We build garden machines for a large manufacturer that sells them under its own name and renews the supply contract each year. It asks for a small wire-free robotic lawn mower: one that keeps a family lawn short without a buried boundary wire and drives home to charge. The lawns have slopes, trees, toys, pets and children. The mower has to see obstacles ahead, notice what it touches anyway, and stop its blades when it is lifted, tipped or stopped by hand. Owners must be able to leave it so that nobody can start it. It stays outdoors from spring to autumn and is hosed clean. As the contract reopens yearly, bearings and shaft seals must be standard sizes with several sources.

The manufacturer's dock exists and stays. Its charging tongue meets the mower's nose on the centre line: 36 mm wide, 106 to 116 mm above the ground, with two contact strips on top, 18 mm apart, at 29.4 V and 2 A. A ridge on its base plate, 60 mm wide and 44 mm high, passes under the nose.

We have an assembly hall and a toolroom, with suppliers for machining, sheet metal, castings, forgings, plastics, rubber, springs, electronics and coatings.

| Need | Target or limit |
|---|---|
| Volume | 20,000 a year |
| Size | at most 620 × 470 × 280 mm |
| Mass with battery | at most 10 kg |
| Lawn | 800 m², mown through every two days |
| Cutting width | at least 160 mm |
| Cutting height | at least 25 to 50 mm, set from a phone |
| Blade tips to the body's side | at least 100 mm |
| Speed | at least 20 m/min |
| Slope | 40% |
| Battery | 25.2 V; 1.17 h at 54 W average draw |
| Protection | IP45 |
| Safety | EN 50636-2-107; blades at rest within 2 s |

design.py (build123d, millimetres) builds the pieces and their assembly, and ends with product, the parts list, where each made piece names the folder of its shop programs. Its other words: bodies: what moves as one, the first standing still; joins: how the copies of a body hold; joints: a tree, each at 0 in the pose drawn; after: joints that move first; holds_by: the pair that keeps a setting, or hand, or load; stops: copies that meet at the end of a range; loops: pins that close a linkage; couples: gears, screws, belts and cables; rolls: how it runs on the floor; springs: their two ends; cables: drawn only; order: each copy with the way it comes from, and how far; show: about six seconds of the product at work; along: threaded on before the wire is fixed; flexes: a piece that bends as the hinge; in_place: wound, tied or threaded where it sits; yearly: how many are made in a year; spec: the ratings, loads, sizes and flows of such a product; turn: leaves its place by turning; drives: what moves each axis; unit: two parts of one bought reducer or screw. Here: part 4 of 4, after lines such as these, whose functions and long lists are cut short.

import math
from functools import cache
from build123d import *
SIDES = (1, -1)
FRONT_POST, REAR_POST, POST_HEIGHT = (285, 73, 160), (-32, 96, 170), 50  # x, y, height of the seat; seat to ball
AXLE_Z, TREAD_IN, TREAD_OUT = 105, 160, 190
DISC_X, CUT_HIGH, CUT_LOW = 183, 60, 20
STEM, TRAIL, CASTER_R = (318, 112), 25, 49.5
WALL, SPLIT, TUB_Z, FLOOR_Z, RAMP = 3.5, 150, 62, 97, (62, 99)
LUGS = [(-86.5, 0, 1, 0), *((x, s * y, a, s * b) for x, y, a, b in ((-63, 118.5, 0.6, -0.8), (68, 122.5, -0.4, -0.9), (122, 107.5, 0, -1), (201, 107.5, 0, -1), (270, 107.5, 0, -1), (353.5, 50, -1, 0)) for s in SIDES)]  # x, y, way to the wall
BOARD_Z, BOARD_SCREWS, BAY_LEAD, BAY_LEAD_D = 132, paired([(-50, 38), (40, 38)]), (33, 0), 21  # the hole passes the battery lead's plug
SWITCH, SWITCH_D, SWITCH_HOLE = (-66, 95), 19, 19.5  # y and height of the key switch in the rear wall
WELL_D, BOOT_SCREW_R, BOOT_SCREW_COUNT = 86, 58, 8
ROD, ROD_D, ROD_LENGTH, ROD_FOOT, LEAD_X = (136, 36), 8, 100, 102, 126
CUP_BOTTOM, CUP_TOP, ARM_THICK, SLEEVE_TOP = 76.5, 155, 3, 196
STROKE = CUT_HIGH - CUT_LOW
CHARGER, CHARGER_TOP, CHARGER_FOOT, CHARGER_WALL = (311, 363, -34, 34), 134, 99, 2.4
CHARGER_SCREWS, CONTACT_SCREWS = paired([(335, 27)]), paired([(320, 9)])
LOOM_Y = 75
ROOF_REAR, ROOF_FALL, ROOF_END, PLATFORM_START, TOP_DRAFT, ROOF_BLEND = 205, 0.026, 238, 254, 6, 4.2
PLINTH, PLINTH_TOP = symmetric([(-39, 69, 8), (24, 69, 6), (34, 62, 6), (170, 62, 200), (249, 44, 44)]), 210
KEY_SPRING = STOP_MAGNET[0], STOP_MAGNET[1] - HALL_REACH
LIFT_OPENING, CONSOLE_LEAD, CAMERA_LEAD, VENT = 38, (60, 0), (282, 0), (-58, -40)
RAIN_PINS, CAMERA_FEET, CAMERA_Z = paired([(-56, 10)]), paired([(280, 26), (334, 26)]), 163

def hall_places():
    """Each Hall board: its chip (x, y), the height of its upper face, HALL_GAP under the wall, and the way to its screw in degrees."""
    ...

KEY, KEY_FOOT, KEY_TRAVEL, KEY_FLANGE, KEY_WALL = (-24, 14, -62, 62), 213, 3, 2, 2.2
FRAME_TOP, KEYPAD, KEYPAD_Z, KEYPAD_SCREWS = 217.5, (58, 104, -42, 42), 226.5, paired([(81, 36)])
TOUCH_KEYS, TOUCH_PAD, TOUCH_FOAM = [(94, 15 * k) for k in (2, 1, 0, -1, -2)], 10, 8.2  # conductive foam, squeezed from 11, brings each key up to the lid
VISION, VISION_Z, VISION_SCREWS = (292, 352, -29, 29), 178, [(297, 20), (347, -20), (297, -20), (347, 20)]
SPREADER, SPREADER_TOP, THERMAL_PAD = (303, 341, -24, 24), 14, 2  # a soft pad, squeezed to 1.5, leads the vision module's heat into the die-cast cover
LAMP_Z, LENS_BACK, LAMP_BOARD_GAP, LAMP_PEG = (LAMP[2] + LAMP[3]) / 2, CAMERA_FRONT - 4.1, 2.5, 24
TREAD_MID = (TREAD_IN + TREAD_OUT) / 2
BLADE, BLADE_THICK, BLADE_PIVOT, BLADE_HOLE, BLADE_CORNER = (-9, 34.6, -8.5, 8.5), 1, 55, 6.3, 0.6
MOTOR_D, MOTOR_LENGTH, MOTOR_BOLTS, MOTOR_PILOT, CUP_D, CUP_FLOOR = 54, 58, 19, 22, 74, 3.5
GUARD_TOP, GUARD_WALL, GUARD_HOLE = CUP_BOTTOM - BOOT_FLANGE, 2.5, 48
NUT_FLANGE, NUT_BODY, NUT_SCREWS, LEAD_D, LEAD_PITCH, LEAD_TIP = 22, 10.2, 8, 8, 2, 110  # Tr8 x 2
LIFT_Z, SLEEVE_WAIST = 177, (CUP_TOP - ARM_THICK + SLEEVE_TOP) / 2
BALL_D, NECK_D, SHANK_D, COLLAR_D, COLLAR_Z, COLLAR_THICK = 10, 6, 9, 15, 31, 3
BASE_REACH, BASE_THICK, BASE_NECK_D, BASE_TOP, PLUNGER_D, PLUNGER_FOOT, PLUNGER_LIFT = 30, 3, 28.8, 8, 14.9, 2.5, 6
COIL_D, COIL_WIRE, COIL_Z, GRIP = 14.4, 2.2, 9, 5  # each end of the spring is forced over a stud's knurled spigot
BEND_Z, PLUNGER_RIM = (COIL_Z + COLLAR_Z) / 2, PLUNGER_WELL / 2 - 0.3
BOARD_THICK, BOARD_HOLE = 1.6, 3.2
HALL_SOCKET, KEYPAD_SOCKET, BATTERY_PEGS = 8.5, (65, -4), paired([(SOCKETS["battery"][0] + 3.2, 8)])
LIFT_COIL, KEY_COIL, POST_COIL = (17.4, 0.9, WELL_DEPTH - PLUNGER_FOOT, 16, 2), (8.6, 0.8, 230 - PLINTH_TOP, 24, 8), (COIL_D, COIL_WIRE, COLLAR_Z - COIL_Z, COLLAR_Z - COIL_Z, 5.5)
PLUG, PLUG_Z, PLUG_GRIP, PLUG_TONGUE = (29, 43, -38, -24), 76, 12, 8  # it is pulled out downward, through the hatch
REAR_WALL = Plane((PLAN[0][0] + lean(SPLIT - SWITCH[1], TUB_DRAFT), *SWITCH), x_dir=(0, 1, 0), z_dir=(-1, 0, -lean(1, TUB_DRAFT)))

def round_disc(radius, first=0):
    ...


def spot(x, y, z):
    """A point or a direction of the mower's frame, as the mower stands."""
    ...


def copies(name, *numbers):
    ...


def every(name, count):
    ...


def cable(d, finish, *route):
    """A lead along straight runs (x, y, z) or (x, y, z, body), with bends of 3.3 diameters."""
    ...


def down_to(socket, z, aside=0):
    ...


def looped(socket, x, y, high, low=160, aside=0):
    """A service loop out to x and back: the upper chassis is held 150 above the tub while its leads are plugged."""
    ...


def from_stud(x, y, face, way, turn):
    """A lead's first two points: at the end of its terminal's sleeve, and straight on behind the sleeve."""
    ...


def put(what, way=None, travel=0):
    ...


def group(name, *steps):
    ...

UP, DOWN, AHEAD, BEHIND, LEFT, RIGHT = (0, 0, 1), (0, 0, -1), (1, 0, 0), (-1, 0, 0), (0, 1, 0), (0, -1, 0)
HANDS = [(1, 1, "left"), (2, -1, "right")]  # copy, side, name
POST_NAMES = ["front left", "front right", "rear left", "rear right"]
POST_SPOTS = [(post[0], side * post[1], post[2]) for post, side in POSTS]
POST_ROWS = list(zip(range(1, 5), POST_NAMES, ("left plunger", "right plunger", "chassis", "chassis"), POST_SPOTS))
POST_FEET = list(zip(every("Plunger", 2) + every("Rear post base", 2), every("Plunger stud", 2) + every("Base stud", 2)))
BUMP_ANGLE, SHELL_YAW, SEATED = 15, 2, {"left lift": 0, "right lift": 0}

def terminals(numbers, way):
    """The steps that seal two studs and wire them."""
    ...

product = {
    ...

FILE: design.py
    "joints": [
        *[{"name": f"{hand} wheel", "type": "hinge", "on": "chassis", "moves": f"{hand} wheel", "at": spot(0, side * TREAD_MID, AXLE_Z), "axis": spot(*LEFT)} for _, side, hand in HANDS],
        *[{"name": f"{hand} swivel", "type": "hinge", "on": "chassis", "moves": f"{hand} caster", "at": spot(STEM[0], side * STEM[1], SPLIT), "axis": spot(*UP)} for _, side, hand in HANDS],
        *[{"name": f"{hand} caster wheel", "type": "hinge", "on": f"{hand} caster", "moves": f"{hand} caster wheel", "at": spot(STEM[0] + TRAIL, side * STEM[1], CASTER_R), "axis": spot(*LEFT)} for _, side, hand in HANDS],
        {"name": "cutting height", "type": "slide", "on": "chassis", "moves": "cutter", "at": spot(ROD[0], 0, CUP_TOP), "axis": spot(*UP), "range": [-STROKE, 0]},
        {"name": "lead screw", "type": "hinge", "on": "chassis", "moves": "lead screw", "at": spot(LEAD_X, 0, LIFT_Z), "axis": spot(*UP)},
        {"name": "disc", "type": "hinge", "on": "cutter", "moves": "disc", "at": spot(DISC_X, 0, CUP_BOTTOM), "axis": spot(*UP)},
        *[{"name": f"blade {n}", "type": "hinge", "on": "disc", "moves": f"blade {n}", "at": spot(x, y, CUT_HIGH), "axis": spot(*UP)} for n, (x, y) in enumerate(round_disc(BLADE_PIVOT), 1)],
        {"name": "safety key", "type": "hinge", "on": "chassis", "moves": "safety key", "at": spot(*REAR_WALL.origin), "axis": spot(*REAR_WALL.z_dir), "range": [0, 90], "holds_by": ["Main switch-1", "Safety key-1"]},
        {"name": "stop key", "type": "slide", "on": "chassis", "moves": "stop key", "at": spot(KEY_SPRING[0], 0, KEY_FOOT), "axis": spot(*UP), "range": [-KEY_TRAVEL, 0]},
        *[{"name": f"{hand} lift", "type": "slide", "on": "chassis", "moves": f"{hand} plunger", "at": spot(*POST_SPOTS[n - 1]), "axis": spot(*UP), "range": [0, PLUNGER_LIFT]} for n, _, hand in HANDS],
        *[{"name": f"{name} post", "type": "hinge", "on": on, "moves": f"{name} stud", "at": spot(x, y, z + BEND_Z), "axis": spot(*LEFT), "range": [-BUMP_ANGLE, BUMP_ANGLE], "after": SEATED, "flexes": f"Post spring-{n}"}
          for n, name, on, (x, y, z) in POST_ROWS],  # the springs bend every way, and let the shell float 8 fore and aft and 6 sideways; only the first is a joint
        {"name": "shell", "type": "ball", "on": "rear left stud", "moves": "shell", "at": spot(*REAR_POST[:2], REAR_POST[2] + POST_HEIGHT), "axis": spot(*UP),
         "range": {"tilt": [-BUMP_ANGLE, BUMP_ANGLE], "lean": [-BUMP_ANGLE, BUMP_ANGLE], "turn": [-SHELL_YAW, SHELL_YAW]}},
    ],
    "loops": [{"between": [f"{name} stud", "shell"], "type": "ball", "at": spot(x, y, z + POST_HEIGHT), "axis": spot(*UP)} for _, name, _, (x, y, z) in POST_ROWS if name != "rear left"],
    "stops": [  # the lift finds its zero by stalling against the tower, and its encoder counts from there
        {"joint": "cutting height", "at": 0, "between": ["Motor cup-1", "Tower-1"]}, {"joint": "cutting height", "at": -STROKE, "between": ["Motor cup-1", "Lower chassis-1"]},
        {"joint": "stop key", "at": 0, "between": ["Stop key-1", "Lid-1"]}, {"joint": "stop key", "at": -KEY_TRAVEL, "between": ["Stop key-1", "Upper chassis-1"]},
        *[{"joint": f"{hand} lift", "at": end, "between": [f"Plunger-{n}", other]} for n, _, hand in HANDS for end, other in ((0, "Upper chassis-1"), (PLUNGER_LIFT, f"Front post base-{n}"))],
        *[{"joint": "rear left post", "at": side * BUMP_ANGLE, "between": ["Shell-1", "Lower chassis-1"]} for side in SIDES],
    ],
    "couples": [{"follows": "lead screw", "drive": "cutting height", "ratio": -360 / LEAD_PITCH, "between": ["Lead screw-1", "Lead nut-1"], "unit": True}],
    "drives": [
        *[{"joint": f"{hand} wheel", "by": [f"Wheel motor-{n}", f"Wheel shaft-{n}"], "rated": 3, "peak": 6, "speed": 204} for n, _, hand in HANDS],
        {"joint": "disc", "by": ["Blade motor-1", "Blade rotor-1"], "rated": 0.2, "peak": 0.5, "speed": 17100},
        {"joint": "cutting height", "by": ["Lift motor-1", "Lead screw-1"], "rated": 50, "peak": 120, "speed": 2},
    ],
    "rolls": {"along": spot(*AHEAD), "wheels": [row for n, _, hand in HANDS for row in ([f"{hand} wheel", f"Tyre-{n}"], [f"{hand} caster wheel", f"Caster inner half-{n}", f"Caster outer half-{n}"])]},
    "springs": [
        *[{"copy": f"Key spring-{n}", "from": ["chassis", spot(KEY_SPRING[0], side * KEY_SPRING[1], PLINTH_TOP)], "to": ["stop key", spot(KEY_SPRING[0], side * KEY_SPRING[1], PLINTH_TOP + KEY_COIL[2])]} for n, side, _ in HANDS],
        *[{"copy": f"Lift spring-{n}", "from": [f"{hand} plunger", spot(FRONT_POST[0], side * FRONT_POST[1], FRONT_POST[2] - LIFT_COIL[2])], "to": ["chassis", spot(*POST_SPOTS[n - 1])]} for n, side, hand in HANDS],
        *[{"copy": f"Bellows-{n}", "from": ["chassis", spot(x, y, z + BASE_THICK)], "to": [f"{name} stud", spot(x, y, z + COLLAR_Z + COLLAR_THICK)]} for n, name, _, (x, y, z) in POST_ROWS],
        *[{"copy": f"Post spring-{n}", "from": [on, spot(x, y, z + COIL_Z)], "to": [f"{name} stud", spot(x, y, z + COLLAR_Z)]} for n, name, on, (x, y, z) in POST_ROWS],
        {"copy": "Boot-1", "from": ["chassis", spot(DISC_X, 0, FLOOR_Z)], "to": ["cutter", spot(DISC_X, 0, GUARD_TOP)]},
    ],
    # Battery rail: 25.2 V, 11.5 A at most, by a lead of 2 x 1.5 mm2 and a thermistor core, through a 23 A plug and a 15 A fuse.
    # Charging: 29.4 V 2 A from the dock's contacts through a 3 A fuse, a shunt, a MOSFET and a diode; the controller reads the dock's voltage, the current and the thermistor, and switches the MOSFET.
    # Keyed rail: 0.6 A through a 2 A fuse and the key switch. It feeds the relay's coil and both low rails, so with the key out the mower is dead.
    # Low rails: 5 V 2 A from a step-down converter, which a load switch passes to camera, lamp and satellite module; 3.3 V from a regulator for controller, inertial unit, keypad and Hall boards.
    # Motor rail: behind a 16 A stop relay, and read back by the controller. Resistors from the keyed rail precharge it, and keep the drivers awake to brake while the relay is open; a diode leads what pushed wheels generate into the battery.
    # Wheel motors (limited to 2 A) and blade motor (7 A): a three-phase driver for each wheel, and a gate driver with six MOSFETs and a shunt for the blade, each commutated by a timer of the controller from the motor's Hall sensors; one 8-core lead, with phases of 0.34 and 0.75 mm2; they brake by shorted windings.
    # Lift motor (0.5 A peak): an H-bridge, one 6-core lead with its encoder. Lift, bump and stop Hall boards: a 3-core lead each to an input of the controller.
    # Each stop sensor also has a comparator that clears a latch, which drops the relay and, by the timers' break inputs, brakes all three motors without software, until the start key has the controller set it again.
    # Rain electrodes: two wires to an analogue input. Keypad, satellite module and vision module: a lead each with supply and a serial line; camera and lamp hang on the vision module.
    # Each lead ends in a keyed plug in its socket; only the battery's plug is drawn
    "cables": [
        cable(6, "red", (BAY_LEAD[0], PLUG[3], PLUG_Z + 4), (*BAY_LEAD, PLUG_Z + 4), (*BAY_LEAD, 122), (92, 0, 122), (92, 0, 172), *down_to("battery", 172)),
        cable(3.5, "red", tuple(REAR_WALL.from_local_coords((0, 0, -30))), (-30, SWITCH[0], SWITCH[1] + 1.5), (-30, SWITCH[0], 158), *down_to("key", 158)),
        *[cable(5, "black", (8, side * 66, AXLE_Z + 17), (8, side * 66, 165), *down_to(f"{hand} wheel", 165)) for _, side, hand in HANDS],
        cable(6, "black", (200, 10, CUP_BOTTOM + CUP_FLOOR + MOTOR_LENGTH - 4, "cutter"), (200, 10, 186, "cutter"), (200, LOOM_Y, 186), (200, LOOM_Y, 113), (76, LOOM_Y, 113), (76, LOOM_Y, 168), *down_to("blade", 168)),
        cable(2.5, "black", (LEAD_X - 12, 0, 197), (95, 0, 197), *down_to("lift", 190)),
        *[cable(2, colour, *from_stud(x, y, CHARGER_TOP + WALL, 1, 180), (290, 32 + y / 4, 116), (268, LOOM_Y + y / 6, 107), (84, LOOM_Y + y / 6, 107), (84, LOOM_Y + y / 6, 156), *down_to("charge", 156, y / 7)) for (x, y), colour in zip(CONTACT_SCREWS, ("red", "black"))],
        cable(3.5, "grey", (*KEYPAD_SOCKET, KEYPAD_Z - BOARD_THICK - 1), (*KEYPAD_SOCKET, 195), *looped("keypad", -50, -54, 195, 170)),
        cable(2.5, "grey", (172, -10, 216), (126, -24, 216), (80, -20, 216), (56, -16, 216), (56, 4, 216), (56, 4, 194), *looped("satellite", -36, -20, 194, 172)),
        # The camera's lead is plugged into the main board, and its free end is drawn up through the platform as the chassis is closed.
        cable(3.5, "grey", (SPREADER[0], 0, VISION_Z + 5), (*CAMERA_LEAD, VISION_Z + 5), (*CAMERA_LEAD, 112), (CAMERA_LEAD[0] - 12, -LOOM_Y + 5, 112), (245, -LOOM_Y, 112), (76, -LOOM_Y, 112), (76, -LOOM_Y, 170), *down_to("camera", 170)),
        cable(1, "brown", (368, 0, 168.5), (346, 0, 168.5), (346, 0, VISION_Z)),
        cable(1.5, "white", (LENS_BACK - LAMP_BOARD_GAP - BOARD_THICK, 0, LAMP_Z), (370, 0, LAMP_Z), (355, 0, VISION_Z + 4), (SPREADER[1], 0, VISION_Z + 4)),
        *[cable(3.5, "grey", (x, y - side * HALL_SOCKET, z - 2), (x, y - side * HALL_SOCKET, 124), (255, side * 85, 124), (56, side * 85, 124), (56, side * 85, 174), *down_to(f"{hand} lift", 174))
          for (x, y, z, _), (_, side, hand) in zip(hall_places()[:2], HANDS)],
        *[cable(3.5, "grey", (x, y - side * HALL_SOCKET, z - 2), (x, y - side * HALL_SOCKET, 183), *looped(f"{hand} bump", 100, side * 58, 183, 157)) for (x, y, z, _), (_, side, hand) in zip(hall_places()[2:4], HANDS)],
        *[cable(3.5, "grey", (x, y - side * HALL_SOCKET, z - 2), (x, y - side * HALL_SOCKET, 188), *looped(f"{hand} stop", 88, side * 30, 188, 163)) for (x, y, z, _), (_, side, hand) in zip(hall_places()[4:], HANDS)],
        *[cable(1.5, "blue", *from_stud(x, y, ROOF_REAR - WALL, -1, 0), *looped("rain", 36, y, 182, 168, y / 10)) for x, y in RAIN_PINS],
    ],
    "order": [
        put("Lower chassis-1"), put(copies("Stem bush", 1, 2), DOWN, 30), put(copies("Stem bush", 3, 4), UP, 15), put(every("Guide rod", 2), UP, 60),
        group("charger", put("Charging block-1"), put(every("Charging contact", 2), DOWN, 40), put(every("Contact nut", 2), UP, 10), put(every("Contact screw", 2), DOWN, 55)),
        put("@charger", DOWN, 90), put(every("Block screw", 2), DOWN, 55), *terminals((1, 2), UP),
        put(["Main switch-1", "Safety key-1"], tuple(REAR_WALL.z_dir), 50), {"put": ["Switch nut-1"], "path": [spot(*REAR_WALL.z_dir * -30), spot(0, 0, 100)]},

        group("cutter", put("Motor cup-1"), put("Guide bush-1", DOWN, 90), put("Guide bush-2", UP, 15), put("Motor O-ring-1", UP, 100), put(["Blade motor-1", "Blade rotor-1"], UP, 115), put(every("Motor screw", 4), DOWN, 30), put("Lead nut-1", UP, 35), put(every("Nut screw", 2), UP, 30)), put("@cutter", UP, 135),
        group("tower", put("Tower-1"), put(["Lift motor-1", "Lead screw-1"], UP, 80), put(every("Lift motor screw", 2), DOWN, 75)), put("@tower", UP, 105), put(every("Tower screw", 4), UP, 120),
        put("Boot-1", DOWN, 45), put("Boot ring-1", DOWN, 40), put(every("Boot screw", BOOT_SCREW_COUNT), DOWN, 50), put("Hub-1", DOWN, 20), put("Set screw-1", AHEAD, 25), put("Guard-1", DOWN, 25), put(every("Guard screw", 4), DOWN, 30),
        group("disc", put("Disc-1"), put(every("Blade insert", 4), UP, 10), put(every("Blade", 4), DOWN, 10), put(every("Blade screw", 4), DOWN, 15)), put("@disc", DOWN, 20), put(every("Hub screw", 4), DOWN, 20),
        *[step for n, side, hand in HANDS for out, back in [((0, side, 0), (0, -side, 0))] for step in (
            group(f"{hand} drive", put(f"Drive housing-{n}"), put([f"Wheel motor-{n}", f"Wheel shaft-{n}"], back, 80), put([f"Bearing outer ring-{n}", f"Bearing inner ring-{n}"], out, 60),
                  put(copies("Gear screw", *range(4 * n - 3, 4 * n + 1)), out, 70), put(f"Shaft seal-{n}", out, 55), put(f"Housing O-ring-{n}", back, 80)),
            put(f"@{hand} drive", out, 100), put(copies("Housing screw", *range(4 * n - 3, 4 * n + 1)), out, 80),
            group(f"{hand} inner half", put(f"Caster inner half-{n}"), put(f"Axle bush-{n}", RIGHT, 15)), group(f"{hand} outer half", put(f"Caster outer half-{n}"), put(f"Axle bush-{n + 2}", LEFT, 15)),
            group(f"{hand} caster", put(f"Caster rod-{n}"), put(f"Stem collar-{n}", UP, 65), put(f"Axle collar-{n}", RIGHT, 50), put(f"@{hand} inner half", RIGHT, 50), put(f"Axle clip-{n}", RIGHT, 25), put(f"@{hand} outer half", RIGHT, 25),
                  put(copies("Caster screw", 3 * n - 2, 3 * n - 1, 3 * n), RIGHT, 40)),
            put(f"@{hand} caster", DOWN, 130), put(f"Stem cap-{n}", UP, 10))],
        put("Main board-1", UP, 90), put(every("Board screw", 4), UP, 100), put("Chassis seal-1", UP, 75),
        group("key", put("Stop key-1"), put(every("Stop magnet", 2), DOWN, 10)),
        group("keypad", put("Keypad board-1"), put(every("Key pad", len(TOUCH_KEYS)), UP, 10)), group("lid", put("Lid-1"), put("@keypad", DOWN, 30), put(every("Keypad screw", 2), DOWN, 30)),
        *[group(f"{name} post", put(foot), *[put(f"Lift magnet-{n}", UP, 30)] * (n < 3), put(stud, UP, 25), put(f"Post spring-{n}", UP, 10), put(f"Ball stud-{n}", UP, 10))
          for n, (name, (foot, stud)) in enumerate(zip(POST_NAMES, POST_FEET), 1)],
        group("top", put("Upper chassis-1"), put(every("Hall board", 6), DOWN, 70), put(every("Hall screw", 6), DOWN, 75), put(every("Rain electrode", 2), UP, 25), *terminals((3, 4), DOWN), put("Vent-1", DOWN, 70),
              put("Satellite module-1", UP, 15), put(every("Satellite screw", 2), UP, 25), put(every("Key spring", 2), UP, 15), put("@key", UP, 30), put("Lid gasket-1", UP, 45), put("@lid", UP, 45),
              put(every("Lid screw", 4), DOWN, 90), put(every("Frame screw", 2), UP, 50), *[put(f"@{name} post", UP, 110) for name in POST_NAMES], put(every("Lift spring", 2), UP, 105),
              put(every("Post O-ring", 2), UP, 100), put(every("Front post base", 2), UP, 100), put(every("Post screw", 8), UP, 100), put(every("Bellows", 4), UP, 90)),
        put("@top", UP, 90), put(every("Flange screw", len(LUGS)), UP, 115),
        group("lamp", put("Lamp lens-1"), put("Lamp board-1", BEHIND, 10)),
        group("camera", put("Camera housing-1"), put("Camera window-1", AHEAD, 10), put("Camera module-1", UP, 50), put(every("Module screw", 2), UP, 45), {"put": ["@lamp"], "path": [spot(-4, 0, 0), spot(0, 0, 25)]}),
        put(["Lead gasket-1", *every("Foot O-ring", 4)], UP, 100), put("@camera", UP, 110), put(every("Camera screw", 4), UP, 100), put("Vision module-1", UP, 80), put(every("Vision screw", 4), UP, 90),
        put("Thermal pad-1", UP, 65), put("Camera gasket-1", UP, 65), put("Camera cover-1", UP, 65), put(every("Cover screw", 4), UP, 75),
        group("battery", put("Battery-1"), put("Battery pad-1", UP, 10)), put("@battery", DOWN, 110), put("Battery plug-1", DOWN, 80), put("Hatch gasket-1", DOWN, 70), put("Hatch-1", DOWN, 70), put(every("Hatch screw", 4), DOWN, 80),
        *[step for n, side, hand in HANDS for step in (
            group(f"{hand} wheel", put(f"Wheel-{n}"), {"put": [f"Tyre-{n}"], "in_place": "poured"}), *(put(what, (0, side, 0), 50) for what in (f"Wheel driver-{n}", f"@{hand} wheel", f"Wheel washer-{n}", f"Wheel nut-{n}", f"Wheel cap-{n}")))],
        group("shell", put("Shell-1"), put(every("Ball socket", 4), DOWN, 200), put(every("Bump magnet", 2), UP, 35), put("Hood-1", UP, 130), put(every("Hood screw", 6), DOWN, 200), put("Bumper-1", AHEAD, 25)),
        {"put": ["@shell"], "path": [spot(0, 0, 14), spot(10, 0, 0), spot(0, 0, 210)]},
    ],
    "show": [
        {"move": {"cutting height": -30, "disc": 720}, "seconds": 1.5},
        {"move": {"roll": 400, "disc": 2880}, "light": True, "seconds": 2, "steady": True},
        {"move": {"rear left post": -BUMP_ANGLE, **SEATED, "disc": 3240}, "seconds": 0.4},
        {"move": {"rear left post": 0, **SEATED, "roll": 250, "left swivel": 180, "right swivel": 180, "disc": 4320}, "seconds": 1.2},
        {"move": {"stop key": -KEY_TRAVEL, "disc": 4500}, "seconds": 0.4},
        {"move": {"stop key": 0, "cutting height": 0}, "seconds": 1},
    ],
    "spec": {"size": [555, 423, 247], "grams": 9000, "volts": 25.2, "watts": 54, "ip": 45, "run_hours": 1.17},
}
